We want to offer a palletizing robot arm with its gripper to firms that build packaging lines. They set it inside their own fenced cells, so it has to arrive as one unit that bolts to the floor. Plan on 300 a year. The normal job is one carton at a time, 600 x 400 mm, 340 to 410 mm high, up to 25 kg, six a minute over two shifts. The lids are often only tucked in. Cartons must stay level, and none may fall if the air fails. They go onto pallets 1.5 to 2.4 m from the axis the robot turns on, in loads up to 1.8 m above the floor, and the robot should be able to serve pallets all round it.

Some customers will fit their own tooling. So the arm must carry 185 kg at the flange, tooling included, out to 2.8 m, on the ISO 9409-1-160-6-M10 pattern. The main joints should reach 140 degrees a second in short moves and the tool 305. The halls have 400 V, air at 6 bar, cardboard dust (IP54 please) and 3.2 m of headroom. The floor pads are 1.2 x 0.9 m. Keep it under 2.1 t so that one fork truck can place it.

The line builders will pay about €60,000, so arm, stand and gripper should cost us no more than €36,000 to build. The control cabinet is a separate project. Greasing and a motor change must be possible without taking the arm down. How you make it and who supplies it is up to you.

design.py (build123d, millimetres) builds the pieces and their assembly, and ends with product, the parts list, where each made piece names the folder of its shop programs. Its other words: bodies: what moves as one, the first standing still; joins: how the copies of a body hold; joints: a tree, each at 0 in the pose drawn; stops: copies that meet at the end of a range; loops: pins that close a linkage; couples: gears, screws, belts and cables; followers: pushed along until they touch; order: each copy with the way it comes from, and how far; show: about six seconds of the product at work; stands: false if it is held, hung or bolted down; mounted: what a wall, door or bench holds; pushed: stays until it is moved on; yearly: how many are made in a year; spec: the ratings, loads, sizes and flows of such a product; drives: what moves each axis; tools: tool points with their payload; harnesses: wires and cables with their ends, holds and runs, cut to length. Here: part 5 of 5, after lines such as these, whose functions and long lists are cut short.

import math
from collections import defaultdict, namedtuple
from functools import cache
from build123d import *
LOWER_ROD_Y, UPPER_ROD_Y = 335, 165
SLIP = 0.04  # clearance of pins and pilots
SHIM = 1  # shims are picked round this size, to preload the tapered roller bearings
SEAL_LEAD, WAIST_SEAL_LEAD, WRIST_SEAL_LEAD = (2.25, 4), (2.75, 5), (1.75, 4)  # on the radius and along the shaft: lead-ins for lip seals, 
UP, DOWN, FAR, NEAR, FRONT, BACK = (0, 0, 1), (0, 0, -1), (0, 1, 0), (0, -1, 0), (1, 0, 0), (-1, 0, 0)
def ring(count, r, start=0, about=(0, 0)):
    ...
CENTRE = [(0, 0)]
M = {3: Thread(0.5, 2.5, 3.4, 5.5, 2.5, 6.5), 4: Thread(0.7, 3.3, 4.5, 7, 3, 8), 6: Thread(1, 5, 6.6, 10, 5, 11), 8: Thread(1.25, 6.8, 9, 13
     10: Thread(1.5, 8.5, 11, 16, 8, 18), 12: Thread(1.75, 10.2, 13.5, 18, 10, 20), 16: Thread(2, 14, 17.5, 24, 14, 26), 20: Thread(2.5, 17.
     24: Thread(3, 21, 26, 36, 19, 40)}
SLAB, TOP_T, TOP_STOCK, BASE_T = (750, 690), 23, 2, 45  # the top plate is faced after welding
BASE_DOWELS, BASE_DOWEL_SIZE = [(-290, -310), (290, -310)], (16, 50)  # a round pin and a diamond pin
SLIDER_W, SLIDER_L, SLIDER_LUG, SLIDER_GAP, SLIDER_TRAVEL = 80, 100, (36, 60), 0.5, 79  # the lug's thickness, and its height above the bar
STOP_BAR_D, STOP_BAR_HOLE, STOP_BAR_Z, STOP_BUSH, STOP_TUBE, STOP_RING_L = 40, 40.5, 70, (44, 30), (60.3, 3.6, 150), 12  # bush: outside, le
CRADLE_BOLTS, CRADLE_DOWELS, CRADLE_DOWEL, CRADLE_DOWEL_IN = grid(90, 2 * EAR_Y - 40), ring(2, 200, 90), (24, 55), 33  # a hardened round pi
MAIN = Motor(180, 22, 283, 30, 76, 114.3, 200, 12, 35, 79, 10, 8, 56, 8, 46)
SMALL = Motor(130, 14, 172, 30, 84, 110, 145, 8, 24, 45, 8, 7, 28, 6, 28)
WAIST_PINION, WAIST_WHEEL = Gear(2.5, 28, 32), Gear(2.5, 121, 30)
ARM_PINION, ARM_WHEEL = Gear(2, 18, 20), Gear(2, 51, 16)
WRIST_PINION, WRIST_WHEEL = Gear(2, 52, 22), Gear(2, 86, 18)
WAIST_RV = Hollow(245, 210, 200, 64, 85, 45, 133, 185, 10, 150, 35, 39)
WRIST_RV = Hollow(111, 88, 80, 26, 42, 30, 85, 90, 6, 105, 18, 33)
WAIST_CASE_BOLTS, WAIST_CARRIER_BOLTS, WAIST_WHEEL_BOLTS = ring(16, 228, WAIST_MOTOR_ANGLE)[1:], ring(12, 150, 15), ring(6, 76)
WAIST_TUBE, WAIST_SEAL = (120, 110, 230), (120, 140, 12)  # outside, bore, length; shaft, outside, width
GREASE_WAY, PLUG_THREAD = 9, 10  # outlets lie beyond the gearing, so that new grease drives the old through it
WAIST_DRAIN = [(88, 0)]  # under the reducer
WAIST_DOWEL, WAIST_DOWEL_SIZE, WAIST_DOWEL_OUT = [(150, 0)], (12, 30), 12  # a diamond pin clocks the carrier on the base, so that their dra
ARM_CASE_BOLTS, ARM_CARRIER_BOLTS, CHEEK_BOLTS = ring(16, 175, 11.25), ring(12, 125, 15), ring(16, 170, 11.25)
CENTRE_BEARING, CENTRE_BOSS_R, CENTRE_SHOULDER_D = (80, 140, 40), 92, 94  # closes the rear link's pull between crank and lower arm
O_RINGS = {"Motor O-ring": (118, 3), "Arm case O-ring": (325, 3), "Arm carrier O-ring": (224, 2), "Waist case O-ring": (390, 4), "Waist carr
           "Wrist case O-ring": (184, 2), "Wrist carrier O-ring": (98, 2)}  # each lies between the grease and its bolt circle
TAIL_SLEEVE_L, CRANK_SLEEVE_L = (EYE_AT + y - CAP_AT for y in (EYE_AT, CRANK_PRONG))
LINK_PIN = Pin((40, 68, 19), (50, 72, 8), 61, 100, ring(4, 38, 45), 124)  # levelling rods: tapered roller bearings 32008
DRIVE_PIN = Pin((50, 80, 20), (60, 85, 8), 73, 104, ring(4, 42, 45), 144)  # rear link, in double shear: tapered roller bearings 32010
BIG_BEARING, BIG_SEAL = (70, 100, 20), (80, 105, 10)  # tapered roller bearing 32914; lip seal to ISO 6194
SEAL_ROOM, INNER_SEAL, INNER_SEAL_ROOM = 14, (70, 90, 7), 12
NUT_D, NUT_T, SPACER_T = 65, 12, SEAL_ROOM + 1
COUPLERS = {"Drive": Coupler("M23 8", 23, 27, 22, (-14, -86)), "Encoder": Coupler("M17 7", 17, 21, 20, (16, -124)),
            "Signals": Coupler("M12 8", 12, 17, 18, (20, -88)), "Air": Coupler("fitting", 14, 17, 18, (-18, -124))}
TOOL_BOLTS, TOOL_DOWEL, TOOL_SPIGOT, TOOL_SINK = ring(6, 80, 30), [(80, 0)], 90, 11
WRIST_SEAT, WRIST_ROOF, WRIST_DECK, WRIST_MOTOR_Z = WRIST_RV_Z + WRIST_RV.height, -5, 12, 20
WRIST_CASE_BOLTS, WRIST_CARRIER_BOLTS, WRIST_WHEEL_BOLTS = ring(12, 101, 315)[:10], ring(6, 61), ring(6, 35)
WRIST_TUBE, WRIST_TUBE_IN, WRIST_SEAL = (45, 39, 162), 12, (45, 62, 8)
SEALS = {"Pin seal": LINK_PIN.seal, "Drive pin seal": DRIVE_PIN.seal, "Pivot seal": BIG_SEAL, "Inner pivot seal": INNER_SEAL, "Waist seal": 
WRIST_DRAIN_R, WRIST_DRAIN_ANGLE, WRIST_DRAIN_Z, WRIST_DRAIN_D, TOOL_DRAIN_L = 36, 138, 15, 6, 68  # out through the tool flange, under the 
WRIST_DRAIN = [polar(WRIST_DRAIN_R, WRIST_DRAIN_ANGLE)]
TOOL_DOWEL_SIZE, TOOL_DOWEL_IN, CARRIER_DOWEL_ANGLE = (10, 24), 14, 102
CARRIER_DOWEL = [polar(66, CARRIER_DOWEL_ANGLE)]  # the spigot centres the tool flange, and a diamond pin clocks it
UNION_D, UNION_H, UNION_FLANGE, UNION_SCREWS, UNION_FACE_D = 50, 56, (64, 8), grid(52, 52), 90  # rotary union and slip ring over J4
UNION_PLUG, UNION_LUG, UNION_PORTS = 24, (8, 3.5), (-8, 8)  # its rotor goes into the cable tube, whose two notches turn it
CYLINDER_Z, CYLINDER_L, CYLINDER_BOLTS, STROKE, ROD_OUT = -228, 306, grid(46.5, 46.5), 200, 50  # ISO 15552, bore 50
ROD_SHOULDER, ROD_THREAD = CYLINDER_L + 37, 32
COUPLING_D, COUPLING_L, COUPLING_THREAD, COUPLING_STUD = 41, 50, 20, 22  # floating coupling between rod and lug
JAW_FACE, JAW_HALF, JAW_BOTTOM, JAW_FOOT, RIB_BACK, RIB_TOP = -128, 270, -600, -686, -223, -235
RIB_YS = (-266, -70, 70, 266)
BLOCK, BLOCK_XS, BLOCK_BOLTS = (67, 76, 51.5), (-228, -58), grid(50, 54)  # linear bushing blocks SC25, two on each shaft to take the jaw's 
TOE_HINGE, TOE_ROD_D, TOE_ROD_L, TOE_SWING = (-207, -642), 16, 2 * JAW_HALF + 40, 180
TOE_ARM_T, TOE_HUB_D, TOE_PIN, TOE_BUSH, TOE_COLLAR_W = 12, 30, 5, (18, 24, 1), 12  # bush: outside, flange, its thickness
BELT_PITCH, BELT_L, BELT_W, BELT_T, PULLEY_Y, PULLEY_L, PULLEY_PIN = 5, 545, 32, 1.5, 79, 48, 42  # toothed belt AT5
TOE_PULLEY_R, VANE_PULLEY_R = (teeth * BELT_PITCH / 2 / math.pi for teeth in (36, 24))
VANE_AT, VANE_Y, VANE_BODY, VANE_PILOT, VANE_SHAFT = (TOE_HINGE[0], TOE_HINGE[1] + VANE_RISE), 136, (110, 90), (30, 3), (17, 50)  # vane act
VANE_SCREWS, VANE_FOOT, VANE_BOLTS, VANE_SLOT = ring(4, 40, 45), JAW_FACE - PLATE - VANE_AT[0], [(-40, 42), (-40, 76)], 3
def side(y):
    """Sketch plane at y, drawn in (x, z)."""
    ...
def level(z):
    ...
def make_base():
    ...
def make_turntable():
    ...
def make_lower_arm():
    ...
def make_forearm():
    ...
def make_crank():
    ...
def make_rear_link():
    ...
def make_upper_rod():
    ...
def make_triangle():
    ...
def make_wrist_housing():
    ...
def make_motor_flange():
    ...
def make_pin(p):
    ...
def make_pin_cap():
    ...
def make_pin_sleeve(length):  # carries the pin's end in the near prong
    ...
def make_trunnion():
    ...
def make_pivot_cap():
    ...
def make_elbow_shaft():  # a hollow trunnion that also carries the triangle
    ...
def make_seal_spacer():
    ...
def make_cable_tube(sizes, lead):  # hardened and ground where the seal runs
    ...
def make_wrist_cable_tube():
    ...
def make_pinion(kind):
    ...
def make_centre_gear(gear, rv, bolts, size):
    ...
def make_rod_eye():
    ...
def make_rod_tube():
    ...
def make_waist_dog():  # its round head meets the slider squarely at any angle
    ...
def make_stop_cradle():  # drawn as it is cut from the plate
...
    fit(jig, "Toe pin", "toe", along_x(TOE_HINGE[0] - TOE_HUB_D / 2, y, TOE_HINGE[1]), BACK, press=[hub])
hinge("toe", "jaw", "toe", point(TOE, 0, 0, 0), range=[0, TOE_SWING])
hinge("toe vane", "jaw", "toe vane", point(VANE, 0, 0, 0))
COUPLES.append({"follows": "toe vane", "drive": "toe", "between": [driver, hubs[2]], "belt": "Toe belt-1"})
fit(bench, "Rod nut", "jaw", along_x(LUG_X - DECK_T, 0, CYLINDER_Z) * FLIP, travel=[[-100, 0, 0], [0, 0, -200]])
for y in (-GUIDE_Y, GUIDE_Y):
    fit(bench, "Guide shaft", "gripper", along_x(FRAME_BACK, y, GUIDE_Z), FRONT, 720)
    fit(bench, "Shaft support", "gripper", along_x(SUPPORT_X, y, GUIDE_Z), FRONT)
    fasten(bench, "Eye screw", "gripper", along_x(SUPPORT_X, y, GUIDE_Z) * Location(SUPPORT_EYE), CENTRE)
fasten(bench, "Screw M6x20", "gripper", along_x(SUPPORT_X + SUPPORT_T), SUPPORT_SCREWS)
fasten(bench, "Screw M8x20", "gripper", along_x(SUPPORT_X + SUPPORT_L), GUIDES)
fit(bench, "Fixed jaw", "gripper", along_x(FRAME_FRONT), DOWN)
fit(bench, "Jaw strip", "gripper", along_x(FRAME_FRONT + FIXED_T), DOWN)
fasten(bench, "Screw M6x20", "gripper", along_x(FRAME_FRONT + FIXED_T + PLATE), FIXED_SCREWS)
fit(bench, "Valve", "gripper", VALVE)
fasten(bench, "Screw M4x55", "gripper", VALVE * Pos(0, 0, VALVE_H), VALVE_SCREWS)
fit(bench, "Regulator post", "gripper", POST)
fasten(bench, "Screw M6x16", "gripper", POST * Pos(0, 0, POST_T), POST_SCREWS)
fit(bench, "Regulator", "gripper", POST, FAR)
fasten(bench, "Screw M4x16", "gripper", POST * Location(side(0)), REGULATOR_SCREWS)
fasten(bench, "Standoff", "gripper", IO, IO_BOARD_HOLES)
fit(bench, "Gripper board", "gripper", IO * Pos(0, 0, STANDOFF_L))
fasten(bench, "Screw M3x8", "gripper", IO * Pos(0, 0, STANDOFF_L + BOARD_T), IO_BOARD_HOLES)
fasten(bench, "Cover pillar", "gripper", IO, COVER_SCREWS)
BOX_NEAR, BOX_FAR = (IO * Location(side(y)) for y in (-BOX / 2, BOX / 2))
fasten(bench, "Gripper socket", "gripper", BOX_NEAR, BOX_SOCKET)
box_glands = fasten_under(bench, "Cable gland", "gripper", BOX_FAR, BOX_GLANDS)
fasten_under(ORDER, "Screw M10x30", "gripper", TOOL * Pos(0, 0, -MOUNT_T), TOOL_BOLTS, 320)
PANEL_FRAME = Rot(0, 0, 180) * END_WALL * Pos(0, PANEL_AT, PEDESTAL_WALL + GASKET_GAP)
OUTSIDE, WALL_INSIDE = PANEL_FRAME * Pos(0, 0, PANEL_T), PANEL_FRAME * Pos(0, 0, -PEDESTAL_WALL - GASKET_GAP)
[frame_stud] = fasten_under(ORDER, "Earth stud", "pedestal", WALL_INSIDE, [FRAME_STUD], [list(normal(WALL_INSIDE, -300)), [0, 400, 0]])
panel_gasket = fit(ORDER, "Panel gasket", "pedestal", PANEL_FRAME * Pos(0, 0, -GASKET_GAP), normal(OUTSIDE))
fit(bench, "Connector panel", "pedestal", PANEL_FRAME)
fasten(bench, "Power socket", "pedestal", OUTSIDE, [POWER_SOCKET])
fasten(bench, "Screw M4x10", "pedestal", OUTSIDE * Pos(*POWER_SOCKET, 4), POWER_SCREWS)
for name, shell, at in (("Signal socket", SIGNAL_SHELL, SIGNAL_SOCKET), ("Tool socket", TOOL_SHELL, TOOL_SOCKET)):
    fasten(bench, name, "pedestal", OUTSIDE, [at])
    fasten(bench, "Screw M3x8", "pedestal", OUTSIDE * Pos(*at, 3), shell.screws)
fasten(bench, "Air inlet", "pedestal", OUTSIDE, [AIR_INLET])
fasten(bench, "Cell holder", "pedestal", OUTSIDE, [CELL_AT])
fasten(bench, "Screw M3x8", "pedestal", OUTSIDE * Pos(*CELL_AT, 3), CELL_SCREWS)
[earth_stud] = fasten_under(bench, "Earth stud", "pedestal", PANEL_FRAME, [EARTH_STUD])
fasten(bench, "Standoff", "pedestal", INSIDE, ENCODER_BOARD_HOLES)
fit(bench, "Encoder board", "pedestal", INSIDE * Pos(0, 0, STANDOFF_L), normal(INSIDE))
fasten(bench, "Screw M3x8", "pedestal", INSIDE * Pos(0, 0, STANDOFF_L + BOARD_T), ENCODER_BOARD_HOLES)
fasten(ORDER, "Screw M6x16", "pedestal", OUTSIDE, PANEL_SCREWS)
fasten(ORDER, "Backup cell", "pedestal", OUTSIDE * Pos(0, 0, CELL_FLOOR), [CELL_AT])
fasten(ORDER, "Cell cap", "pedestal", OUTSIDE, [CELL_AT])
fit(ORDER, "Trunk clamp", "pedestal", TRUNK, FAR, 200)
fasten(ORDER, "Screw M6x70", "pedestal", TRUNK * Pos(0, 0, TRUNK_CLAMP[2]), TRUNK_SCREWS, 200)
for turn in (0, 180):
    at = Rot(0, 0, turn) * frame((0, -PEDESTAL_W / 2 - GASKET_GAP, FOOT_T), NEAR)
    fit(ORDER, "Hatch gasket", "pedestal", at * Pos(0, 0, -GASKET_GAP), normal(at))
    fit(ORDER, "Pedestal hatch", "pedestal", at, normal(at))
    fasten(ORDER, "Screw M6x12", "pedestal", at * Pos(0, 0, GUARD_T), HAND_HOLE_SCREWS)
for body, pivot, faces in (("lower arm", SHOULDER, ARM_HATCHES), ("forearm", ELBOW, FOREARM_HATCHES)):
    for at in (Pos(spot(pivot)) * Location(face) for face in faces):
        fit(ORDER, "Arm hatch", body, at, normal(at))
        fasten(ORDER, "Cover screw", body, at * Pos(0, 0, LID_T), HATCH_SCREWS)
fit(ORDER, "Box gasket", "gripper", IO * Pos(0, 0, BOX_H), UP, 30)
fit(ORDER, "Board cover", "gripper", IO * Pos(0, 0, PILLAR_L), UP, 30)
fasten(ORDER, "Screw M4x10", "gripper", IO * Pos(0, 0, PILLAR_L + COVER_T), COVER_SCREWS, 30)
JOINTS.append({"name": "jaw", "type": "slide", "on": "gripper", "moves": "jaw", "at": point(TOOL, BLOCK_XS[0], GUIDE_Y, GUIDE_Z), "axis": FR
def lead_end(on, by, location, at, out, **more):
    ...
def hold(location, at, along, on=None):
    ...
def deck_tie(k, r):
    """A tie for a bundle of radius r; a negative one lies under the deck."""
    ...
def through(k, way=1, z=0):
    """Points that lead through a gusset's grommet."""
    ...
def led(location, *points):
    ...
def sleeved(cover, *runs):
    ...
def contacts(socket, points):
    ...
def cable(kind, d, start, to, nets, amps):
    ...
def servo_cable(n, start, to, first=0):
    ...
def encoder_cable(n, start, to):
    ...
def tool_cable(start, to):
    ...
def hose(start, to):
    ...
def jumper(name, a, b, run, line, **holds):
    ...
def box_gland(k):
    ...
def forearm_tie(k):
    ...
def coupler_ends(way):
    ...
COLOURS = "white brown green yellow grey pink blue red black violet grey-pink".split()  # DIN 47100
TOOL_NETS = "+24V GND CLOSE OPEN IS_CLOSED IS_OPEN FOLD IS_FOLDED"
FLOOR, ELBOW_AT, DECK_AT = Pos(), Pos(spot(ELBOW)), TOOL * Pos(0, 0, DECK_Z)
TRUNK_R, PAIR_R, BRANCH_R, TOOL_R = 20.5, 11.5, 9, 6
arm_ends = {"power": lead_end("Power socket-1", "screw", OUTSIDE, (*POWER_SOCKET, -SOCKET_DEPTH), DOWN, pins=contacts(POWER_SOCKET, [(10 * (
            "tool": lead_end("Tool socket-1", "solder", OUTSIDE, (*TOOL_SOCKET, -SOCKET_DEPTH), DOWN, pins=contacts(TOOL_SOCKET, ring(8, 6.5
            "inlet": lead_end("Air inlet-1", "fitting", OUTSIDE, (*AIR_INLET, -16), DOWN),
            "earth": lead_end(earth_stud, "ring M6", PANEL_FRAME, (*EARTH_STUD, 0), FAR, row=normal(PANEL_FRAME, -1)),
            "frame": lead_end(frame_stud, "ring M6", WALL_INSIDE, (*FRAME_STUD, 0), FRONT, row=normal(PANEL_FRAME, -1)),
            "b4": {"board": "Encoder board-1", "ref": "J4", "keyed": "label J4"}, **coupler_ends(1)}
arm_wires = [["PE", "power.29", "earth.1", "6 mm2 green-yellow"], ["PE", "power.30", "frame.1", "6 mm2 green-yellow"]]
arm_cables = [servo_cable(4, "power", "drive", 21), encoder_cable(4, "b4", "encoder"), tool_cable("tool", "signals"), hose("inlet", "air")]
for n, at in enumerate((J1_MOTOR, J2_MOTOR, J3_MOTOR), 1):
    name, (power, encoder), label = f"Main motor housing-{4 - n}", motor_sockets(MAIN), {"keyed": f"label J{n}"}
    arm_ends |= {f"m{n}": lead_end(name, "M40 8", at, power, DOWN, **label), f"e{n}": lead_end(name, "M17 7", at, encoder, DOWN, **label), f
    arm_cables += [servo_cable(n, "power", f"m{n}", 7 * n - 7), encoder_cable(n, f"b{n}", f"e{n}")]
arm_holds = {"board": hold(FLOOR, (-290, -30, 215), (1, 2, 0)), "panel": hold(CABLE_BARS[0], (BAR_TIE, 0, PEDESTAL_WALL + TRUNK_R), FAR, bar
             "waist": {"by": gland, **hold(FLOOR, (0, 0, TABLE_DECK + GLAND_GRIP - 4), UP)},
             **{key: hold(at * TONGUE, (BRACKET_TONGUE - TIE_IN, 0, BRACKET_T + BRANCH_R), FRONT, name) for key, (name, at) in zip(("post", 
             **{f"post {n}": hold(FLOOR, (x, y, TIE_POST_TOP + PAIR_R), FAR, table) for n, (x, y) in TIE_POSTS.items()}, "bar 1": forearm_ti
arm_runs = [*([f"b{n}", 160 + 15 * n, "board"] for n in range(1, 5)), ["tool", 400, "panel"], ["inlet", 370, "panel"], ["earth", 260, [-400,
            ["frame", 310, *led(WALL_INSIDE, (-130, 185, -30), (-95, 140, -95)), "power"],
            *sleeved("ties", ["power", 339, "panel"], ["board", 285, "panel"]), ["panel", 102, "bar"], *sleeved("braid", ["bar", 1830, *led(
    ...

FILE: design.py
wrist_ends = {**coupler_ends(-1), **{key: lead_end("Wrist motor housing-1", by, J4_MOTOR, at, DOWN) for key, by, at in zip(("m4", "e4"), ("M23 8", "M17 7"), motor_sockets(SMALL))},
              **{key: lead_end("Rotary union stator-1", by, UNION, (-UNION_FLANGE[0] / 2, y, UNION_PORT_Z), BACK) for key, by, y in zip(("union", "slip ring"), ("fitting", "lead"), UNION_PORTS)}}
wrist_holds = {"bar 2": forearm_tie(1), "bar 3": forearm_tie(2),
               "wrist": hold(WRIST_AT, (CLAMP_EYES[0][0], 0, WRIST_DECK + WRIST_CLAMP[0][1] + CLAMP_T + BRANCH_R), FRONT, "Wrist clamp-1")}
wrist_runs = [*([name.lower(), length, "bar 2"] for name, length in zip(COUPLERS, (135, 148, 163, 203))), *sleeved("sleeve", ["bar 2", 388, "bar 3"]),
              *sleeved("yellow sleeve", ["bar 3", 395, point(WRIST_AT, 0, 0, 20), "wrist"],
                       ["wrist", 420, *led(WRIST_AT, (250, -46, 56), (340, -25, 30), (365, -85, -5)), "m4"],
                       ["wrist", 280, *led(WRIST_AT, (245, -42, 76), (315, -48, 66)), "e4"]), ["wrist", 72, "union"], ["wrist", 72, "slip ring"]]

tool_ends = {key: lead_end("Rotary union rotor-1", by, UNION, (0, 0.75 * y, -UNION_PLUG), DOWN, after="Wrist clamp-1") for key, by, y in zip(("union", "slip ring"), ("fitting", "lead"), UNION_PORTS)}
tool_ends |= {"io": lead_end("Gripper socket-1", "M12 8", BOX_NEAR, (*BOX_SOCKET[0], 16), UP), "regulator": lead_end("Regulator-1", "fitting", POST, (-9, POST_T + 50, 70), FAR)}
tool_holds = {"fork": hold(UNION, (0, 0, -UNION_PLUG - 50), DOWN), "window": deck_tie(0, TOOL_R), "deck": deck_tie(1, 3)}
tool_runs = [["union", 51, "fork"], ["slip ring", 51, "fork"], *sleeved("sleeve", ["fork", 330, *led(DECK_AT, (0, 0, 180), (0, 0, 90), (-55, 0, 22)), "window"]),
             ["window", 250, *led(DECK_AT, (-113, -30, 20), (-112, -120, 36), (-140, -155, 38)), "io"],
             ["window", 405, *led(DECK_AT, (-113, -28, 6), (-125, -100, 4), (-160, -170, 15)), *through(0, -1), "deck", 250, point(DECK_AT, 105, -250, 35), "regulator"]]

toe_ends = {**{f"v{k}": lead_end("Valve-1", "fitting", VALVE, (x, 42, z), FAR) for k, (x, z) in enumerate(TOE_PORTS, 1)},
            **{f"a{k}": lead_end("Toe actuator body-1", "fitting", VANE, (*at, VANE_PORT_Z), UP) for k, at in enumerate(VANE_PORTS, 1)},
            "switch": lead_end("Toe actuator body-1", "lead", VANE, VANE_SWITCH, UP), "board": {"board": "Gripper board-1", "ref": "J5", "keyed": "marked IS_FOLDED", "fitted_in_place": True}}
toe_holds = {"fork": hold(VALVE, (10, 95, 33), (1, 4, 0)), "edge": deck_tie(4, -TOOL_R), "loop": deck_tie(5, -TOOL_R), "gland": box_gland(3),
             "rib": hold(TOOL, (RIB_BACK - TOOL_R - 0.3, RIB_YS[3], -370), DOWN, ribs[3])}
toe_runs = [["v1", 58, "fork"], ["v2", 55, "fork"], ["fork", 375, *through(3, -1, z=4), *led(DECK_AT, (60, 240, 20), (20, 295, -5)), "edge"],
            ["board", 70, "gland", 420, point(DECK_AT, -200, 160, 35), *through(1, z=5), *led(DECK_AT, (-45, 255, 22), (-45, 295, -5)), "edge"],
            *sleeved("braid", ["edge", 96, "loop", 305, *led(TOOL, (-290, 315, -240), (-275, 305, -305)), "rib"]), ["rib", 196, "a1"], ["rib", 196, "a2"], ["rib", 166, "switch"]]

HARNESSES = [
    {"name": "Arm", "after": panel_gasket, "ends": arm_ends, "holds": arm_holds, "runs": arm_runs, "wires": arm_wires, "cables": arm_cables},
    {"name": "Wrist", "after": panel_gasket, "ends": wrist_ends, "holds": wrist_holds, "runs": wrist_runs,
     "cables": [servo_cable(4, "drive", "m4"), encoder_cable(4, "encoder", "e4"), tool_cable("signals", "slip ring"), hose("air", "union")]},
    {"name": "Tool", "after": panel_gasket, "ends": tool_ends, "holds": tool_holds, "runs": tool_runs, "cables": [tool_cable("slip ring", "io"), hose("union", "regulator")]},
    {"name": "Toe", "after": box_glands[-1], "ends": toe_ends, "holds": toe_holds, "runs": toe_runs,
     "cables": [hose("v1", "a1"), hose("v2", "a2"), cable("2x0.25 robot cable", 4.2, "switch", "board", "FUSED IS_FOLDED", 0.01)]},
    {"name": "Cell", "after": "Encoder board-1",
     "ends": {"holder": lead_end("Cell holder-1", "lead", OUTSIDE, (*CELL_AT, -CELL_HOLDER[1]), DOWN), "board": {"board": "Encoder board-1", "ref": "J6"}}, "runs": [["holder", 170, "board"]],
     "wires": [["CELL", "holder.1", "board.1", "AWG24 red", 0.01], ["GND", "holder.2", "board.2", "AWG24 black", 0.01]]},
    {"name": "Signal socket", "after": "Encoder board-1",
     "ends": {"socket": lead_end("Signal socket-1", "solder", OUTSIDE, (*SIGNAL_SOCKET, -SOCKET_DEPTH), DOWN, pins=contacts(SIGNAL_SOCKET, ring(10, 9) + CENTRE)), "board": {"board": "Encoder board-1", "ref": "J5"}},
     "runs": [["socket", 260, point(PANEL_FRAME, 80, 0, -100), "board"]],
     "cables": [cable("10x0.25 screened cable, twisted pairs", 7.4, "socket", "board", "+5V GND A1 B1 A2 B2 A3 B3 A4 B4 SCREEN", 0.6)]},
    {"name": "Gripper socket", "after": "Gripper socket-1",
     "ends": {"socket": lead_end("Gripper socket-1", "lead", BOX_NEAR, (*BOX_SOCKET[0], -8), DOWN), "board": {"board": "Gripper board-1", "ref": "J1"}}, "runs": [["socket", 80, "board"]],
     "wires": [[net, f"socket.{k}", f"board.{k}", f"AWG24 {colour}", 0.2] for k, (net, colour) in enumerate(zip(TOOL_NETS.split(), COLOURS), 1)]},
    jumper("Valve lead", lead_end("Valve-1", "lead", VALVE, (0, 70, 11), FAR), {"board": "Gripper board-1", "ref": "J2", "fitted_in_place": True},
           [230, *through(3, -1, z=-6), "tie", 305, *through(1, -1, z=-5), point(DECK_AT, -155, 160, 32), "gland", 90],
           cable("4x0.25 cable", 4.8, "a", "b", "FUSED COIL_CLOSE COIL_OPEN COIL_FOLD", 0.1), tie=deck_tie(2, 2.4), gland=box_gland(0)),
    *(jumper(f"End switch {k}", lead_end(f"End switch-{k}", "lead", CYLINDER, (31, y, z - 10), FRONT), {"board": "Gripper board-1", "ref": f"J{k + 2}", "keyed": "marked " + net, "fitted_in_place": True},
             [*run, *led(DECK_AT, (y - 110, 100, -8), (y - 135, 125, 18), (y - 185, 125, 30)), "gland", 74], cable("2x0.25 cable", 4.2, "a", "b", "FUSED " + net, 0.01), gland=box_gland(k), **holds)
      for k, y, z, net, run, holds in zip((1, 2), SWITCH_SLOTS, SWITCHES, ("IS_CLOSED", "IS_OPEN"), ([175, "tie", 295], [270, point(DECK_AT, -95, 55, -16)]), ({"tie": deck_tie(6, -2.1)}, {}))),
    jumper("Valve supply", lead_end("Regulator-1", "fitting", POST, (9, POST_T + 50, 70), FAR), lead_end("Valve-1", "fitting", VALVE, (0, -42, 11), NEAR),
           [385, point(DECK_AT, 105, -250, 45), *through(2, -1), point(DECK_AT, 130, -90, 15)], hose("a", "b")),
    jumper("Opening hose", lead_end("Valve-1", "fitting", VALVE, (28, -12, 11), FRONT), lead_end("Cylinder barrel-1", "fitting", CYLINDER, (-48, 0, CYLINDER_PORTS[0]), BACK),
           [225, *led(DECK_AT, (180, -25, 20), (172, -85, 20), (168, -100, -15))], hose("a", "b")),
    jumper("Closing hose", lead_end("Valve-1", "fitting", VALVE, (28, 12, 11), FRONT), lead_end("Cylinder barrel-1", "fitting", CYLINDER, (-48, 0, CYLINDER_PORTS[1]), BACK),
           [345, *led(DECK_AT, (192, 10, 14), (194, -60, 22), (172, -104, 8), (130, -108, -18)), "tie", 160, point(DECK_AT, -60, -100, -28)], hose("a", "b"), tie=deck_tie(3, -3)),
]

def copies(name, piece):
    return [location * piece for location in PLACES[name]]


if __name__ == "__main__":
    assembly = Compound(children=[
        *copies("Foot plate", make_plate(PLATES["Foot plate"])),  # Foot plate
        *copies("Side wall", make_plate(PLATES["Side wall"])),  # Side wall
        *copies("Cable bar", make_plate(PLATES["Cable bar"])),  # Cable bar
        *copies("Clamp shelf", make_plate(PLATES["Clamp shelf"])),  # Clamp shelf
        *copies("Clamp post", make_plate(PLATES["Clamp post"])),  # Clamp post
        *copies("Cable tray", make_cable_tray()),  # Cable tray
        *copies("Tray rail", make_tray_rail()),  # Tray rail
        *copies("Tray screw", make_countersunk_screw(6, 16)),  # Tray screw
        *copies("Trunk clamp", make_trunk_clamp()),  # Trunk clamp
        *copies("Screw M6x70", make_screw(6, 70)),  # Screw M6x70
        *copies("Front wall", make_plate(PLATES["Front wall"])),  # Front wall
        *copies("Rear wall", make_plate(PLATES["Rear wall"])),  # Rear wall
        *copies("Top plate", make_plate(PLATES["Top plate"])),  # Top plate
        *copies("Anchor bolt", make_anchor_bolt()),  # Anchor bolt
        *copies("Base dowel", make_dowel(*BASE_DOWEL_SIZE)),  # Base dowel
        *copies("Diamond pin", make_diamond_pin(*BASE_DOWEL_SIZE, TOP_T)),  # Diamond pin
        *copies("Base", make_base()),  # Base
        *copies("Screw M20x50", make_screw(20, 50)),  # Screw M20x50
        *copies("Waist cable tube", make_cable_tube(WAIST_TUBE, WAIST_SEAL_LEAD)),  # Waist cable tube
        *copies("Stop cradle", make_stop_cradle()),  # Stop cradle
        *copies("Stop ring", make_stop_ring()),  # Stop ring
        *copies("Stop slider", make_stop_slider()),  # Stop slider
        *copies("Stop bar", make_stop_bar()),  # Stop bar
        *copies("Stop tube", make_stop_tube()),  # Stop tube
        *copies("Stop bush", make_ring(STOP_BUSH[0], STOP_BAR_D + 2 * SLIP, STOP_BUSH[1])),  # Stop bush
        *copies("Stop dowel", make_locating_pin(*CRADLE_DOWEL, CRADLE_DOWEL_IN)),  # Stop dowel
        *copies("Stop diamond pin", make_diamond_pin(*CRADLE_DOWEL, CRADLE_DOWEL_IN)),  # Stop diamond pin
        *copies("Screw M12x70", make_screw(12, 70)),  # Screw M12x70
        *copies("Waist dowel", make_diamond_pin(*WAIST_DOWEL_SIZE, WAIST_DOWEL_SIZE[1] - WAIST_DOWEL_OUT)),  # Waist dowel
        *copies("Turntable", make_turntable()),  # Turntable
        *copies("Waist seal", make_seal(WAIST_SEAL)),  # Waist seal
        *copies("Waist reducer case", make_hollow_case(WAIST_RV, WAIST_CASE_BOLTS, 12, O_RINGS["Waist case O-ring"])),  # Waist reducer case
        *copies("Waist reducer carrier", make_hollow_carrier(WAIST_RV, WAIST_CARRIER_BOLTS, 16, O_RINGS["Waist carrier O-ring"], WAIST_DRAIN, GREASE_WAY, (WAIST_DOWEL, WAIST_DOWEL_SIZE[0], WAIST_DOWEL_OUT + 2))),  # Waist reducer carrier
        *copies("Waist reducer input", make_hollow_input(WAIST_RV, WAIST_WHEEL_BOLTS, 8)),  # Waist reducer input
        *copies("Waist centre gear", make_centre_gear(WAIST_WHEEL, WAIST_RV, WAIST_WHEEL_BOLTS, 8)),  # Waist centre gear
        *copies("Screw M8x35", make_screw(8, 35)),  # Screw M8x35
        *copies("Waist case O-ring", make_o_ring(*O_RINGS["Waist case O-ring"])),  # Waist case O-ring
        *copies("Waist carrier O-ring", make_o_ring(*O_RINGS["Waist carrier O-ring"])),  # Waist carrier O-ring
        *copies("Screw M12x55", make_screw(12, 55)),  # Screw M12x55
        *copies("Waist guard", make_plate(PLATES["Waist guard"])),  # Waist guard
        *copies("Screw M6x12", make_screw(6, 12)),  # Screw M6x12
        *copies("Waist dog", make_waist_dog()),  # Waist dog
        *copies("Screw M16x55", make_screw(16, 55)),  # Screw M16x55
        *copies("Screw M12x40", make_screw(12, 40)),  # Screw M12x40
        *copies("Buffer", make_buffer()),  # Buffer
        *copies("Screw M16x65", make_screw(16, 65)),  # Screw M16x65
        *copies("Grease nipple", make_port_plug(True)),  # Grease nipple
        *copies("Drain plug", make_port_plug(False)),  # Drain plug
        *copies("Waist gland", make_waist_gland()),  # Waist gland
        *copies("Crank", make_crank()),  # Crank
        *copies("Outlet plug", make_outlet_plug()),  # Outlet plug
        *copies("Centre bearing inner ring", make_centre_bearing(True)),  # Centre bearing inner ring
        *copies("Centre bearing outer ring", make_centre_bearing(False)),  # Centre bearing outer ring
        *copies("Arm case O-ring", make_o_ring(*O_RINGS["Arm case O-ring"])),  # Arm case O-ring
        *copies("Arm reducer case", make_arm_case()),  # Arm reducer case
        *copies("Arm reducer carrier", make_arm_carrier()),  # Arm reducer carrier
        *copies("Arm reducer eccentric", make_eccentric_shaft()),  # Arm reducer eccentric
        *copies("Arm reducer disc A", make_cycloid_disc(1)),  # Arm reducer disc A
        *copies("Arm reducer disc B", make_cycloid_disc(-1)),  # Arm reducer disc B
        *copies("Arm carrier O-ring", make_o_ring(*O_RINGS["Arm carrier O-ring"])),  # Arm carrier O-ring
        *copies("Motor flange", make_motor_flange()),  # Motor flange
        *copies("Screw M12x30", make_screw(12, 30)),  # Screw M12x30
        *copies("Shoulder cover", make_plate(PLATES["Shoulder cover"])),  # Shoulder cover
        *copies("Cover screw", make_screw(4, 10)),  # Cover screw
        *copies("Main motor housing", make_motor_housing(MAIN)),  # Main motor housing
        *copies("Main motor stator", make_motor_stator(MAIN)),  # Main motor stator
        *copies("Main motor front bearing", make_motor_bearing(MAIN, False)),  # Main motor front bearing
        *copies("Main motor rear bearing", make_motor_bearing(MAIN, True)),  # Main motor rear bearing
        *copies("Main motor brake", make_motor_brake(MAIN)),  # Main motor brake
        *copies("Main motor encoder", make_motor_encoder(MAIN)),  # Main motor encoder
        *copies("Main motor rotor", make_motor_rotor(MAIN)),  # Main motor rotor
        *copies("Motor O-ring", make_o_ring(*O_RINGS["Motor O-ring"])),  # Motor O-ring
        *copies("Main key", make_key(MAIN)),  # Main key
        *copies("Arm pinion", make_pinion("arm")),  # Arm pinion
        *copies("Screw M8x110", make_screw(8, 110)),  # Screw M8x110
        *copies("Lower arm", make_lower_arm()),  # Lower arm
        *copies("Forearm", make_forearm()),  # Forearm
        *copies("Plug bracket", make_plug_bracket()),  # Plug bracket
        *copies("Bracket screw", make_countersunk_screw(6, 20)),  # Bracket screw
        *copies("Drive coupler", make_coupler(COUPLERS["Drive"])),  # Drive coupler
        *copies("Drive coupler nut", make_coupler_nut(COUPLERS["Drive"])),  # Drive coupler nut
        *copies("Encoder coupler", make_coupler(COUPLERS["Encoder"])),  # Encoder coupler
        *copies("Encoder coupler nut", make_coupler_nut(COUPLERS["Encoder"])),  # Encoder coupler nut
        *copies("Signals coupler", make_coupler(COUPLERS["Signals"])),  # Signals coupler
        *copies("Signals coupler nut", make_coupler_nut(COUPLERS["Signals"])),  # Signals coupler nut
        *copies("Air coupler", make_coupler(COUPLERS["Air"])),  # Air coupler
        *copies("Air coupler nut", make_coupler_nut(COUPLERS["Air"])),  # Air coupler nut
        *copies("Inner pivot seal", make_seal(INNER_SEAL)),  # Inner pivot seal
        *copies("Pivot bearing cup", make_bearing_ring(BIG_BEARING, False)),  # Pivot bearing cup
        *copies("Pivot bearing cone", make_bearing_ring(BIG_BEARING, True)),  # Pivot bearing cone
        *copies("Pivot seal", make_seal(BIG_SEAL)),  # Pivot seal
        *copies("Trunnion shim", make_plate(PLATES["Trunnion shim"])),  # Trunnion shim
        *copies("Trunnion", make_trunnion()),  # Trunnion
        *copies("Screw M10x25", make_screw(10, 25)),  # Screw M10x25
        *copies("Pivot cap", make_pivot_cap()),  # Pivot cap
        *copies("Pivot cap screw", make_countersunk_screw(4, 12)),  # Pivot cap screw
        *copies("Elbow shaft", make_elbow_shaft()),  # Elbow shaft
        *copies("Cable bush", make_cable_bush()),  # Cable bush
        *copies("Elbow triangle", make_triangle()),  # Elbow triangle
        *copies("Upper rod", make_upper_rod()),  # Upper rod
        *copies("Pin bearing cup", make_bearing_ring(LINK_PIN.bearing, False)),  # Pin bearing cup
        *copies("Pin bearing cone", make_bearing_ring(LINK_PIN.bearing, True)),  # Pin bearing cone
        *copies("Pin seal", make_seal(LINK_PIN.seal)),  # Pin seal
        *copies("Link pin", make_pin(LINK_PIN)),  # Link pin
        *copies("Pin screw", make_screw(8, 25)),  # Pin screw
        *copies("Pin shim", make_ring(LINK_PIN.bearing[0], 28, SHIM)),  # Pin shim
        *copies("Pin cap", make_pin_cap()),  # Pin cap
        *copies("Cap screw", make_countersunk_screw(12, 35)),  # Cap screw
        *copies("Seal spacer", make_seal_spacer()),  # Seal spacer
        *copies("Lock nut", make_lock_nut()),  # Lock nut
        *copies("Rear link", make_rear_link()),  # Rear link
        *copies("Pivot nipple", make_pivot_nipple()),  # Pivot nipple
        *copies("Drive pin bearing cup", make_bearing_ring(DRIVE_PIN.bearing, False)),  # Drive pin bearing cup
        *copies("Drive pin bearing cone", make_bearing_ring(DRIVE_PIN.bearing, True)),  # Drive pin bearing cone
        *copies("Drive pin seal", make_seal(DRIVE_PIN.seal)),  # Drive pin seal
        *copies("Drive pin", make_pin(DRIVE_PIN)),  # Drive pin
        *copies("Drive pin shim", make_ring(DRIVE_PIN.bearing[0], 40, SHIM)),  # Drive pin shim
        *copies("Crank pin sleeve", make_pin_sleeve(CRANK_SLEEVE_L)),  # Crank pin sleeve
        *copies("Pin sleeve", make_pin_sleeve(TAIL_SLEEVE_L)),  # Pin sleeve
        *copies("Sleeve screw", make_countersunk_screw(12, 60)),  # Sleeve screw
        *copies("Waist pinion", make_pinion("waist")),  # Waist pinion
        *copies("Wrist housing", make_wrist_housing()),  # Wrist housing
        *copies("Wrist seal", make_seal(WRIST_SEAL)),  # Wrist seal
        *copies("Wrist reducer case", make_hollow_case(WRIST_RV, WRIST_CASE_BOLTS, 8, O_RINGS["Wrist case O-ring"])),  # Wrist reducer case
        *copies("Wrist reducer carrier", make_hollow_carrier(WRIST_RV, WRIST_CARRIER_BOLTS, 10, O_RINGS["Wrist carrier O-ring"], WRIST_DRAIN, WRIST_DRAIN_D, (CARRIER_DOWEL, 10, 12), TOOL_SPIGOT)),  # Wrist reducer carrier
        *copies("Wrist reducer input", make_hollow_input(WRIST_RV, WRIST_WHEEL_BOLTS, 6)),  # Wrist reducer input
        *copies("Wrist centre gear", make_centre_gear(WRIST_WHEEL, WRIST_RV, WRIST_WHEEL_BOLTS, 6)),  # Wrist centre gear
        *copies("Screw M6x20", make_screw(6, 20)),  # Screw M6x20
        *copies("Wrist case O-ring", make_o_ring(*O_RINGS["Wrist case O-ring"])),  # Wrist case O-ring
        *copies("Wrist carrier O-ring", make_o_ring(*O_RINGS["Wrist carrier O-ring"])),  # Wrist carrier O-ring
        *copies("Tool flange", make_tool_flange()),  # Tool flange
        *copies("Wrist cable tube", make_wrist_cable_tube()),  # Wrist cable tube
        *copies("Screw M10x30", make_screw(10, 30)),  # Screw M10x30
        *copies("Wrist clamp", make_wrist_clamp()),  # Wrist clamp
        *copies("Rotary union stator", make_union_stator()),  # Rotary union stator
        *copies("Rotary union rotor", make_union_rotor()),  # Rotary union rotor
        *copies("Wrist motor housing", make_motor_housing(SMALL)),  # Wrist motor housing
        *copies("Wrist motor stator", make_motor_stator(SMALL)),  # Wrist motor stator
        *copies("Wrist motor front bearing", make_motor_bearing(SMALL, False)),  # Wrist motor front bearing
        *copies("Wrist motor rear bearing", make_motor_bearing(SMALL, True)),  # Wrist motor rear bearing
        *copies("Wrist motor brake", make_motor_brake(SMALL)),  # Wrist motor brake
        *copies("Wrist motor encoder", make_motor_encoder(SMALL)),  # Wrist motor encoder
        *copies("Wrist motor rotor", make_motor_rotor(SMALL)),  # Wrist motor rotor
        *copies("Wrist key", make_key(SMALL)),  # Wrist key
        *copies("Wrist pinion", make_pinion("wrist")),  # Wrist pinion
        *copies("Screw M8x30", make_screw(8, 30)),  # Screw M8x30
        *copies("Rod tube", make_rod_tube()),  # Rod tube
        *copies("Rod eye", make_rod_eye()),  # Rod eye
        *copies("Cable bracket", make_cable_bracket()),  # Cable bracket
        *copies("Deck", make_plate(PLATES["Deck"])),  # Deck
        *copies("Hanger", make_plate(PLATES["Hanger"])),  # Hanger
        *copies("Rest bar", make_rest_bar()),  # Rest bar
        *copies("Cross rail", make_plate(PLATES["Cross rail"])),  # Cross rail
        *copies("Front beam", make_front_beam()),  # Front beam
        *copies("Rear beam", make_plate(PLATES["Rear beam"])),  # Rear beam
        *copies("Mount tube", make_mount_tube()),  # Mount tube
        *copies("Gusset", make_plate(PLATES["Gusset"])),  # Gusset
        *copies("Front gusset", make_plate(PLATES["Front gusset"])),  # Front gusset
        *copies("Deck pad", make_plate(PLATES["Deck pad"])),  # Deck pad
        *copies("Fender", make_plate(PLATES["Fender"])),  # Fender
        *copies("Grommet", make_grommet()),  # Grommet
        *copies("Mount flange", make_mount_flange()),  # Mount flange
        *copies("Tool dowel", make_dowel(*TOOL_DOWEL_SIZE)),  # Tool dowel
        *copies("Tool diamond pin", make_diamond_pin(*TOOL_DOWEL_SIZE, TOOL_DOWEL_IN)),  # Tool diamond pin
        *copies("Pad", make_pad()),  # Pad
        *copies("Cylinder barrel", make_cylinder_barrel()),  # Cylinder barrel
        *copies("Cylinder rod", make_cylinder_rod()),  # Cylinder rod
        *copies("End switch", make_end_switch()),  # End switch
        *copies("Screw M8x20", make_screw(8, 20)),  # Screw M8x20
        *copies("Rod nut", make_nut(16, 24, 8)),  # Rod nut
        *copies("Rod coupling", make_rod_coupling()),  # Rod coupling
        *copies("Carriage", make_carriage()),  # Carriage
        *copies("Moving jaw", make_moving_jaw()),  # Moving jaw
        *copies("Jaw rib", make_plate(PLATES["Jaw rib"])),  # Jaw rib
        *copies("Rod lug", make_plate(PLATES["Rod lug"])),  # Rod lug
        *copies("Toe plate", make_toe_plate()),  # Toe plate
        *copies("Jaw rod", make_jaw_rod()),  # Jaw rod
        *copies("Toe arm", make_toe_arm()),  # Toe arm
        *copies("Toe bush", make_toe_bush()),  # Toe bush
        *copies("Toe collar", make_toe_collar()),  # Toe collar
        *copies("Toe pin", make_dowel(TOE_PIN, TOE_HUB_D)),  # Toe pin

        *copies("Toe pulley", make_pulley(TOE_PULLEY_R, TOE_ROD_D)),  # Toe pulley
        *copies("Actuator pulley", make_pulley(VANE_PULLEY_R, VANE_SHAFT[0])),  # Actuator pulley
        *copies("Toe belt", make_toe_belt()),  # Toe belt
        *copies("Toe bracket", make_toe_bracket()),  # Toe bracket
        *copies("Toe actuator body", make_vane_body()),  # Toe actuator body
        *copies("Toe actuator shaft", make_vane_shaft()),  # Toe actuator shaft
        *copies("Jaw screw", make_countersunk_screw(8, 25)),  # Jaw screw
        *copies("Jaw nut", make_nut(8, 13, 6.8)),  # Jaw nut
        *copies("Guide block", make_guide_block()),  # Guide block
        *copies("Screw M8x25", make_screw(8, 25)),  # Screw M8x25
        *copies("Eye screw", make_eye_screw()),  # Eye screw
        *copies("Guide shaft", make_guide_shaft()),  # Guide shaft
        *copies("Shaft support", make_shaft_support()),  # Shaft support
        *copies("Fixed jaw", make_plate(PLATES["Fixed jaw"])),  # Fixed jaw
        *copies("Jaw strip", make_plate(PLATES["Jaw strip"])),  # Jaw strip
        *copies("Valve", make_valve()),  # Valve
        *copies("Screw M4x55", make_screw(4, 55)),  # Screw M4x55
        *copies("Regulator post", make_regulator_post()),  # Regulator post
        *copies("Screw M6x16", make_screw(6, 16)),  # Screw M6x16
        *copies("Regulator", make_regulator()),  # Regulator
        *copies("Screw M4x16", make_screw(4, 16)),  # Screw M4x16
        *copies("Board box", make_board_box()),  # Board box
        *copies("Cover pillar", make_standoff(4, PILLAR_L)),  # Cover pillar
        *copies("Gripper socket", make_gripper_socket()),  # Gripper socket
        *copies("Cable gland", make_cable_gland()),  # Cable gland
        *copies("Standoff", make_standoff(3, STANDOFF_L)),  # Standoff
        *copies("Gripper board", make_board(IO_BOARD, IO_BOARD_HOLES)),  # Gripper board
        *copies("Earth stud", make_earth_stud()),  # Earth stud
        *copies("Connector panel", make_plate(PLATES["Connector panel"])),  # Connector panel
        *copies("Power socket", make_power_socket()),  # Power socket
        *copies("Screw M4x10", make_screw(4, 10)),  # Screw M4x10
        *copies("Signal socket", make_round_socket(SIGNAL_SHELL)),  # Signal socket
        *copies("Tool socket", make_round_socket(TOOL_SHELL)),  # Tool socket
        *copies("Screw M3x8", make_screw(3, 8)),  # Screw M3x8
        *copies("Air inlet", make_air_inlet()),  # Air inlet
        *copies("Cell holder", make_cell_holder()),  # Cell holder
        *copies("Backup cell", make_cell()),  # Backup cell
        *copies("Cell cap", make_cell_cap()),  # Cell cap
        *copies("Encoder board", make_board(ENCODER_BOARD, ENCODER_BOARD_HOLES)),  # Encoder board
        *copies("Pedestal hatch", make_plate(PLATES["Pedestal hatch"])),  # Pedestal hatch
        *copies("Arm hatch", make_plate(PLATES["Arm hatch"])),  # Arm hatch
        *copies("Panel gasket", make_plate(PLATES["Panel gasket"])),  # Panel gasket
        *copies("Hatch gasket", make_plate(PLATES["Hatch gasket"])),  # Hatch gasket
        *copies("Box gasket", make_plate(PLATES["Box gasket"])),  # Box gasket
        *copies("Board cover", make_plate(PLATES["Board cover"])),  # Board cover
    ])

# ================================================================ product
YELLOW, DARK, GREY, PALE = "#e6b400 paint", "#2b2e35 paint", "#4a4e57 paint", "#7b7f88 paint"
IRON, DUCTILE, STEEL, STRONG, ALLOY = "cast iron", "ductile iron", "mild steel S235", "structural steel S355", "alloy steel 42CrMo4"
CAST_ALUMINIUM, SHEET, BAR = "aluminium A356", "aluminium 5052-H32", "aluminium 6061-T6"
MADE = [(STEEL, DARK, ["Foot plate", "Side wall", "Front wall", "Rear wall", "Top plate", "Cable bar", "Clamp shelf", "Clamp post", "Connector panel", "Rod tube", "Rod eye", "Waist guard", "Pedestal hatch", "Stop tube"]),
        (STEEL, YELLOW, ["Wrist clamp", "Plug bracket", "Shoulder cover"]), (ALLOY, YELLOW, ["Waist dog"]), (ALLOY, DARK, ["Stop cradle", "Stop slider"]), (STRONG, DARK, ["Cable bracket"]), (STRONG, PALE, ["Regulator post"]), (STEEL, PALE, ["Toe bracket"]),
        (BAR, YELLOW, ["Pivot cap"]), (SHEET, YELLOW, ["Arm hatch"]), ("steel DC01", "blackened steel", ["Trunnion shim"]),
        (IRON, DARK, ["Base"]), (IRON, YELLOW, ["Motor flange", "Upper rod"]), ("foam", "black rubber", ["Panel gasket", "Hatch gasket", "Box gasket"]),
        (DUCTILE, YELLOW, ["Turntable", "Lower arm", "Rear link"]), (DUCTILE, DARK, ["Crank"]), (CAST_ALUMINIUM, YELLOW, ["Forearm", "Elbow triangle", "Wrist housing"]),
        (ALLOY, YELLOW, ["Link pin", "Drive pin", "Pin sleeve", "Crank pin sleeve", "Trunnion", "Elbow shaft"]), ("steel C45", YELLOW, ["Pin cap"]),
        ("steel C45", "blackened steel", ["Seal spacer", "Tool flange", "Waist cable tube", "Jaw rod"]), (ALLOY, "blackened steel", ["Wrist cable tube", "Stop bar"]),
        (SHEET, GREY, ["Deck", "Cross rail", "Front beam", "Rear beam", "Hanger", "Gusset", "Front gusset", "Deck pad", "Fender", "Board cover"]), (BAR, GREY, ["Mount flange", "Mount tube", "Rest bar", "Shaft support", "Board box"]),
        (SHEET, PALE, ["Fixed jaw", "Moving jaw", "Jaw rib", "Carriage", "Rod lug", "Toe plate", "Toe arm"]), (SHEET, "#b3202c paint", ["Jaw strip"]),
        ("hardened shaft steel", "steel", ["Guide shaft"]), ("acetal (POM)", "black plastic", ["Cable tray", "Tray rail"]), ("FR4", "green plastic", ["Encoder board", "Gripper board"])]


def threads(plane, points, size, depth, male=False, pitch=None):
    return [{"male": male, "d": size, "pitch": pitch or M[size].pitch, "from": tuple(plane.from_local_coords((*p, 0))), "to": tuple(plane.from_local_coords((*p, depth)))} for p in points]


def bought(name, grams, finish="steel", material="steel", **more):
    return {"bought": name, "grams": grams, "finish": finish, "material": material, **more}


def motor_pieces(size, m, name, kg):
    return {f"{size} motor housing": bought(name, 200 * kg, YELLOW, "aluminium"), f"{size} motor stator": bought(name, 400 * kg, "copper"),
            f"{size} motor rotor": bought(name, 250 * kg, threads=threads(level(-m.shaft_l), CENTRE, m.end_screw, 22)), f"{size} motor brake": bought(name, 115 * kg, "blackened steel"),
            f"{size} motor encoder": bought(name, 20 * kg, YELLOW, "aluminium"), f"{size} motor front bearing": bought(name, 9 * kg), f"{size} motor rear bearing": bought(name, 6 * kg)}


WAIST_REDUCER, ARM_REDUCER, WRIST_REDUCER = "hollow cycloidal reducer 39:1, 3920 N m", "cycloidal reducer, 60 pins, 6500 N m", "hollow cycloidal reducer 33:1, 490 N m"
SPHERICAL_BEARING = "sealed spherical roller bearing BS2-2216-2RS, %dx%dx%d" % CENTRE_BEARING
AIR_CYLINDER = "pneumatic cylinder ISO 15552 50 x 200, 6 bar, with piloted check valves"
VANE_ACTUATOR = "pneumatic vane rotary actuator, size 80, 270 degrees, 21 N m at 6 bar, with throttles, piloted check valves and a reed switch"
ROTARY_UNION, CELL_CASE = "rotary union with slip ring, one air way for hose 6 and 8 circuits of 2 A, IP65, with leads", "panel holder for one AA cell, with screw cap and leads, IP67"
PICK, CARRY = {"J2": 30, "J3": 62, "jaw": -120, "toe": TOE_SWING}, {"J2": 5, "J3": 20}

product = {
    "name": "Four-axis palletizing robot with carton clamp",
    "yearly": 300,
    "pieces": {
        **{name: {"folder": name.lower().replace(" ", "_"), "material": material, "finish": finish} for material, finish, names in MADE for name in names},
        **motor_pieces("Main", MAIN, "AC servo motor 400 V 8.5 kW (27 N m at 3000 rpm), 45 N m and 28 A at stall, 115 N m peak, 4000 rpm at most, with 24 V brake and absolute encoder", 36),
        **motor_pieces("Wrist", SMALL, "AC servo motor 400 V 2 kW, 10 N m and 6.5 A at stall, 30 N m peak, 4000 rpm at most, with 24 V brake and absolute encoder", 11),
        "Waist reducer case": bought(WAIST_REDUCER, 66000, DARK),
        "Waist reducer carrier": bought(WAIST_REDUCER, 66000, DARK, threads=threads(Plane.XY, WAIST_CARRIER_BOLTS, 16, 32)),
        "Waist reducer input": bought(WAIST_REDUCER, 2800, threads=threads(level(WAIST_RV.top), WAIST_WHEEL_BOLTS, 8, -18)),
        "Wrist reducer case": bought(WRIST_REDUCER, 8000, YELLOW),
        "Wrist reducer carrier": bought(WRIST_REDUCER, 6000, threads=threads(Plane.XY, WRIST_CARRIER_BOLTS, 10, 20)),
        "Wrist reducer input": bought(WRIST_REDUCER, 900, threads=threads(level(WRIST_RV.top), WRIST_WHEEL_BOLTS, 6, -18)),
        "Arm reducer case": bought(ARM_REDUCER, 23500, YELLOW),
        "Arm reducer carrier": bought(ARM_REDUCER, 32000, threads=threads(Plane.XY, ARM_CARRIER_BOLTS, 16, 32)),
        "Arm reducer eccentric": bought(ARM_REDUCER, 2000),
        "Arm reducer disc A": bought(ARM_REDUCER, 6000),
        "Arm reducer disc B": bought(ARM_REDUCER, 6000),
        **{name: bought(f"{kind} from the reducer's maker, module {gear.module}, {gear.teeth} teeth, case-hardened, flanks ground to ISO 1328 grade 6", grams) for name, kind, gear, grams in (
            ("Waist pinion", "input gear", WAIST_PINION, 1520), ("Arm pinion", "input gear", ARM_PINION, 1560), ("Wrist pinion", "input gear", WRIST_PINION, 1530),
            ("Waist centre gear", "centre gear", WAIST_WHEEL, 13500), ("Wrist centre gear", "centre gear", WRIST_WHEEL, 2870))},
        "Main key": bought("parallel key DIN 6885 A 10x8x56", 34),
        "Wrist key": bought("parallel key DIN 6885 A 8x7x28", 11),
        "Pin bearing cone": bought("tapered roller bearing 32008", 180),
        "Pin bearing cup": bought("tapered roller bearing 32008", 90),
        "Drive pin bearing cone": bought("tapered roller bearing 32010", 250),
        "Drive pin bearing cup": bought("tapered roller bearing 32010", 120),
        "Centre bearing inner ring": bought(SPHERICAL_BEARING, 1500),
        "Centre bearing outer ring": bought(SPHERICAL_BEARING, 900),  # floats in its bore, as the two reducers locate the links along the axis
        "Pivot bearing cone": bought("tapered roller bearing 32914", 320),
        "Pivot bearing cup": bought("tapered roller bearing 32914", 160),
        **{name: bought("radial lip seal %dx%dx%d NBR" % sizes, sizes[1] // 3, "black rubber", "rubber NBR") for name, sizes in SEALS.items()},
        **{name: {"bought": "ORING %dx%d" % sizes, "material": "rubber NBR"} for name, sizes in O_RINGS.items()},
        **{name: {"bought": "ISO4762 " + name.split()[1]} for name in PLACES if name.startswith("Screw")},
        "Anchor bolt": bought("anchor stud M20 with nut and washer, set in the floor", 230, "zinc steel"),
        "Cap screw": {"bought": "ISO10642 M12x35", "finish": YELLOW},
        "Sleeve screw": {"bought": "ISO10642 M12x60", "finish": YELLOW},
        "Pivot cap screw": {"bought": "ISO10642 M4x12", "finish": YELLOW},
        "Pin shim": bought("shim ring DIN 988 28x40x1", 5),
        "Drive pin shim": bought("shim ring DIN 988 40x50x1", 6),
        "Pin screw": {"bought": "ISO4762 M8x25", "finish": YELLOW},
        "Cover screw": {"bought": "ISO4762 M4x10", "finish": YELLOW},
        "Base dowel": {"bought": "ISO2338 %dx%d" % BASE_DOWEL_SIZE},
        **{name: bought("diamond locating dowel pin %dx%d, hardened and ground, shank r6" % size, grams) for name, size, grams in (
            ("Diamond pin", BASE_DOWEL_SIZE, 63), ("Stop diamond pin", CRADLE_DOWEL, 165), ("Waist dowel", WAIST_DOWEL_SIZE, 22), ("Tool diamond pin", TOOL_DOWEL_SIZE, 12))},
        "Stop ring": bought("polyurethane ring 54x39x12, 90 Shore A", 16, "black rubber", "TPU"),
        "Stop bush": bought("wrapped plain bush ISO 3547 40x44x30, PTFE-lined bronze", 62, "bronze", "phosphor bronze"),
        "Stop dowel": bought("round locating dowel pin %dx%d, hardened and ground, shank r6" % CRADLE_DOWEL, 192),
        "Cable bush": bought("flanged polymer bush 45x50x20", 12, "grey plastic", "acetal (POM)"),
        "Waist gland": bought("split flanged cable gland 80, IP54, with strain relief insert for ten cables", 190, "black plastic", "PA6"),
        "Trunk clamp": bought("clamp half DIN 3015-1, group 5, for 40, polypropylene", 22, "green plastic", "PP"),
        "Tray screw": {"bought": "ISO10642 M6x16"},
        "Bracket screw": {"bought": "ISO10642 M6x20", "finish": YELLOW},
        "Cable gland": bought("cable gland M12x1.5, IP68, for 3 to 6.5", 5, "grey plastic", "PA6", threads=threads(Plane.XY, CENTRE, 12, -8, True, 1.5)),
        "Gripper socket": bought("panel connector M12, 8 contacts, IP67, with leads", 22, "nickel", "brass", threads=threads(Plane.XY, CENTRE, 16, -8, True, 1.5)),
        "Tool dowel": {"bought": "ISO2338 %dx%d" % TOOL_DOWEL_SIZE},
        "Rod nut": {"bought": "ISO4035 M16x1.5"},
        "Lock nut": bought("self-locking shaft nut M65x2", 200, threads=threads(Plane.XY, CENTRE, NUT_D, NUT_T, pitch=2)),
        "Buffer": bought("polyurethane buffer 50 x 15 on a steel stud M10", 60, YELLOW, threads=threads(Plane.XY, CENTRE, 10, -15, True)),
        "Grease nipple": bought("grease nipple DIN 71412 M10x1.5", 8, "zinc steel", threads=threads(Plane.XY, CENTRE, 10, -8, True)),
        "Pivot nipple": bought("grease nipple DIN 71412 M6x1", 3, "zinc steel", threads=threads(Plane.XY, CENTRE, 6, -5, True)),
        "Drain plug": bought("drain plug M10", 9, "zinc steel", threads=threads(Plane.XY, CENTRE, 10, -8, True)),
        "Outlet plug": bought("socket pipe plug DIN 906 M10x1", 4, "zinc steel", threads=threads(level(-1), CENTRE, 10, -8, True, 1)),
        "Cover pillar": bought("hexagon standoff M4x60", 21, "brass", "brass", threads=threads(Plane.XY, CENTRE, 4, -6, True) + threads(level(PILLAR_L), CENTRE, 4, -8)),
        "Standoff": bought("hexagon standoff M3x12", 2, "brass", "brass", threads=threads(Plane.XY, CENTRE, 3, -5, True) + threads(level(STANDOFF_L), CENTRE, 3, -8)),
        "Earth stud": bought("earth stud M6 with nut and toothed lock washer", 9, "brass", "brass", threads=threads(Plane.XY, CENTRE, 6, -6, True)),
        "Power socket": bought("modular heavy-duty bulkhead connector 24 B, 500 V, 12 contacts of 40 A, 12 of 16 A and an earth frame with screen clamps, IP65", 420, "grey paint", "aluminium"),
        "Signal socket": bought("flanged circular connector MS3102E20-27P, 14 contacts, for 5 V supply and signals from the controller", 42, "nickel", "aluminium"),
        "Tool socket": bought("flanged circular connector MS3102E18-1P, 10 contacts, for 24 V supply and signals from the controller", 20, "nickel", "aluminium"),
        "Air inlet": bought("bulkhead push-in union for hose 6, M16", 30, "brass", "brass", threads=threads(Plane.XY, CENTRE, 16, -16, True, 1)),
        "Cylinder barrel": bought(AIR_CYLINDER, 1500, GREY, "aluminium", threads=threads(Plane.XY, CYLINDER_BOLTS, 8, 16)),
        "Cylinder rod": bought(AIR_CYLINDER, 860, "chrome", threads=threads(level(ROD_SHOULDER), CENTRE, 16, ROD_THREAD, True, 1.5)),
        "End switch": bought("reed switch 24 V with slot clip", 5, "black plastic", "PA6"),
        "Guide block": bought("linear ball bushing block SC25", 600, "aluminium", "aluminium", threads=threads(Plane.XY, BLOCK_BOLTS, 8, 18)),
        "Rod coupling": bought("floating rod coupling M16x1.5, 2 of offset and 4 degrees", 380,
                               threads=threads(Plane.XY, CENTRE, 16, COUPLING_THREAD + 3, pitch=1.5) + threads(level(COUPLING_L), CENTRE, 16, COUPLING_STUD, True, 1.5)),
        "Eye screw": bought("eye screw M6", 22, GREY, threads=threads(Plane.XY, CENTRE, 6, -6, True)),
        "Grommet": bought("grommet for a hole of 30 in plate 8", 5, "black rubber", "rubber NBR"),
        "Toe actuator body": bought(VANE_ACTUATOR, 1650, "aluminium", "aluminium", threads=threads(Plane.XY, VANE_SCREWS, 6, 12)),
        "Toe actuator shaft": bought(VANE_ACTUATOR, 350),
        "Actuator pulley": bought("flanged timing pulley AT5, 24 teeth, for belt 32, bore 17", 105, "aluminium", "aluminium"),
        "Toe pulley": bought("flanged timing pulley AT5, 36 teeth, for belt 32, bore 16", 240, GREY, "aluminium"),
        "Toe belt": bought(f"timing belt {BELT_W} AT5/{BELT_L}, polyurethane with steel cords", 58, "grey plastic", "TPU"),
        "Toe bush": bought("flanged polymer plain bush 16x18x9", 1, "grey plastic", "acetal (POM)"),
        "Toe collar": bought("shaft collar 16x30x12 for a cross pin", 45, "blackened steel"),
        "Toe pin": {"bought": f"ISO2338 {TOE_PIN}x{TOE_HUB_D}"},
        "Jaw screw": {"bought": "ISO10642 M8x25", "finish": PALE},
        "Jaw nut": {"bought": "ISO4032 M8"},
        "Rotary union stator": bought(ROTARY_UNION, 310, "aluminium", "aluminium"),
        "Rotary union rotor": bought(ROTARY_UNION, 140, "aluminium", "aluminium"),

        **{f"{name} coupler{part}": bought(f"bulkhead coupler {c.plug.replace('fitting', 'for hose 6')}, with nut", grams * c.d // 3, "nickel", "brass", threads=threads(level(start), CENTRE, c.d, length, not part, 1))
           for name, c in COUPLERS.items() for part, grams, start, length in (("", 9, CLAMP_T / 2, -c.out - CLAMP_T / 2), (" nut", 1, 0, 5))},
        "Cell holder": bought(CELL_CASE, 14, "black plastic", "PA6", threads=threads(level(3), CENTRE, CELL_HOLDER[0], CELL_CAP[1] - 6, True, 1)),
        "Cell cap": bought(CELL_CASE, 4, "black plastic", "PA6", threads=threads(level(3), CENTRE, CELL_HOLDER[0], CELL_CAP[1] - 3, pitch=1)),
        "Backup cell": bought("lithium thionyl chloride primary cell ER14505, AA, 3.6 V", 18),
        "Pad": bought("swivel pad 60 on a stem M10", 170, GREY, threads=threads(Plane.XY, CENTRE, 10, -10, True)),
        "Valve": bought("solenoid valve block 24 V 1 W, a bistable and a spring-return 5/2, push-in 6", 380, "aluminium", "aluminium"),
        "Regulator": bought("pressure regulator 0.5 to 7 bar, push-in 6", 190, "grey plastic", "aluminium", threads=threads(side(POST_T), REGULATOR_SCREWS, 4, -12)),
    },
    "bodies": BODIES,
    "joins": JOINS,
    "joints": JOINTS,
    "loops": [{"between": ["rear link", "forearm"], "at": spot(TAIL_PIN), "axis": FAR},
              {"between": ["lower rod", "triangle"], "at": spot(TOP_PIN, LOWER_ROD_Y), "axis": FAR},
              {"between": ["upper rod", "wrist"], "at": spot(LEVER_PIN, UPPER_ROD_Y), "axis": FAR}],
    "couples": COUPLES,
    "stops": [{"joint": "jaw", "at": at, "between": ["Cylinder rod-1", "Cylinder barrel-1"]} for at in (ROD_OUT - STROKE, ROD_OUT)]
    + [{"joint": "J1 stop", "at": way * SLIDER_TRAVEL, "between": [slider, buffer]} for way, buffer in zip((-1, 1), stop_tubes)],
    "followers": [{"joint": "J1 stop", "between": [slider, dog], "pushed": True}],
    # Ratios in all: J1 168, J2 and J3 170, J4 55. J1 is rated by its reducer; the others by motor torque x ratio x 0.85 (J4: 0.8).
    # "rated" is what a drive holds without end; "speed" is reached in moves of a second or so, on the motor's short-time torque. J2 and J3 give 3900 N m without end at 106 degrees a second.
    # The toe bears 30 N m, a whole carton's weight at 120 from its hinge, and swings in when its coil is off.
    "drives": [{"joint": "J1", "by": ["Main motor stator-3", "Main motor rotor-3"], "rated": 3920, "peak": 9800, "speed": 140, "brake": True},
               {"joint": "J2", "by": ["Main motor stator-2", "Main motor rotor-2"], "rated": 6500, "peak": 16000, "speed": 140, "brake": True},
               {"joint": "J3", "by": ["Main motor stator-1", "Main motor rotor-1"], "rated": 6500, "peak": 16000, "speed": 140, "brake": True},
               {"joint": "J4", "by": ["Wrist motor stator-1", "Wrist motor rotor-1"], "rated": 430, "peak": 1200, "speed": 305, "brake": True},
               {"joint": "jaw", "by": ["Cylinder barrel-1", "Cylinder rod-1"], "rated": 990, "peak": 990, "speed": 300},
               {"joint": "toe", "by": ["Toe actuator body-1", "Toe actuator shaft-1"], "rated": 30, "peak": 30, "speed": 360}],
    "tools": [{"on": "Tool flange-1", "at": point(TOOL, 0, 0, 0), "payload_kg": 185}],
    "harnesses": HARNESSES,
    "order": ORDER,
    "show": [{"move": PICK, "seconds": 1.2}, {"move": {"jaw": 20}, "seconds": 0.6}, {"move": CARRY, "seconds": 0.8}, {"move": {"toe": 0}, "seconds": 0.6},
             {"move": {"J1": -90, "J4": 180, "J2": 25, "J3": 30}, "seconds": 1.3}, {"move": {"toe": TOE_SWING}, "seconds": 0.6}, {"move": {"J2": 55, "J3": 50}, "seconds": 0.8},
             {"move": {"jaw": -120}, "seconds": 0.6}, {"move": {"J2": 25, "J3": 30}, "seconds": 0.7}, {"move": {"J1": 0, "J2": 0, "J3": 0, "J4": 0, "jaw": 0, "toe": 0}, "seconds": 1.3}],
    "stands": False,
    "mounted": ["Foot plate-1", *anchors],
    # The linkage is open, as the robot works inside a fenced cell.
    "spec": {"grams": 1650000,  # arm 1200 kg, pedestal 400 kg and gripper 50 kg, estimated
             "volts": 400, "ip": 54,
             "work": [{"drive": "jaw", "by": "fluid", "out": "jaw", "travel": STROKE, "newtons": 750, "rated": 990}],
             "flows": [{"of": "air", "bar": 6, "in": point(OUTSIDE, *AIR_INLET, 12), "out": out, "bore": AIR_WAY}
                       for out in [point(CYLINDER, -40, 0, z) for z in CYLINDER_PORTS] + [point(VANE, *at, VANE_PORT_Z - 5) for at in VANE_PORTS]],
             "mates": [["Tool flange-1", "PCD 160"]]},
}
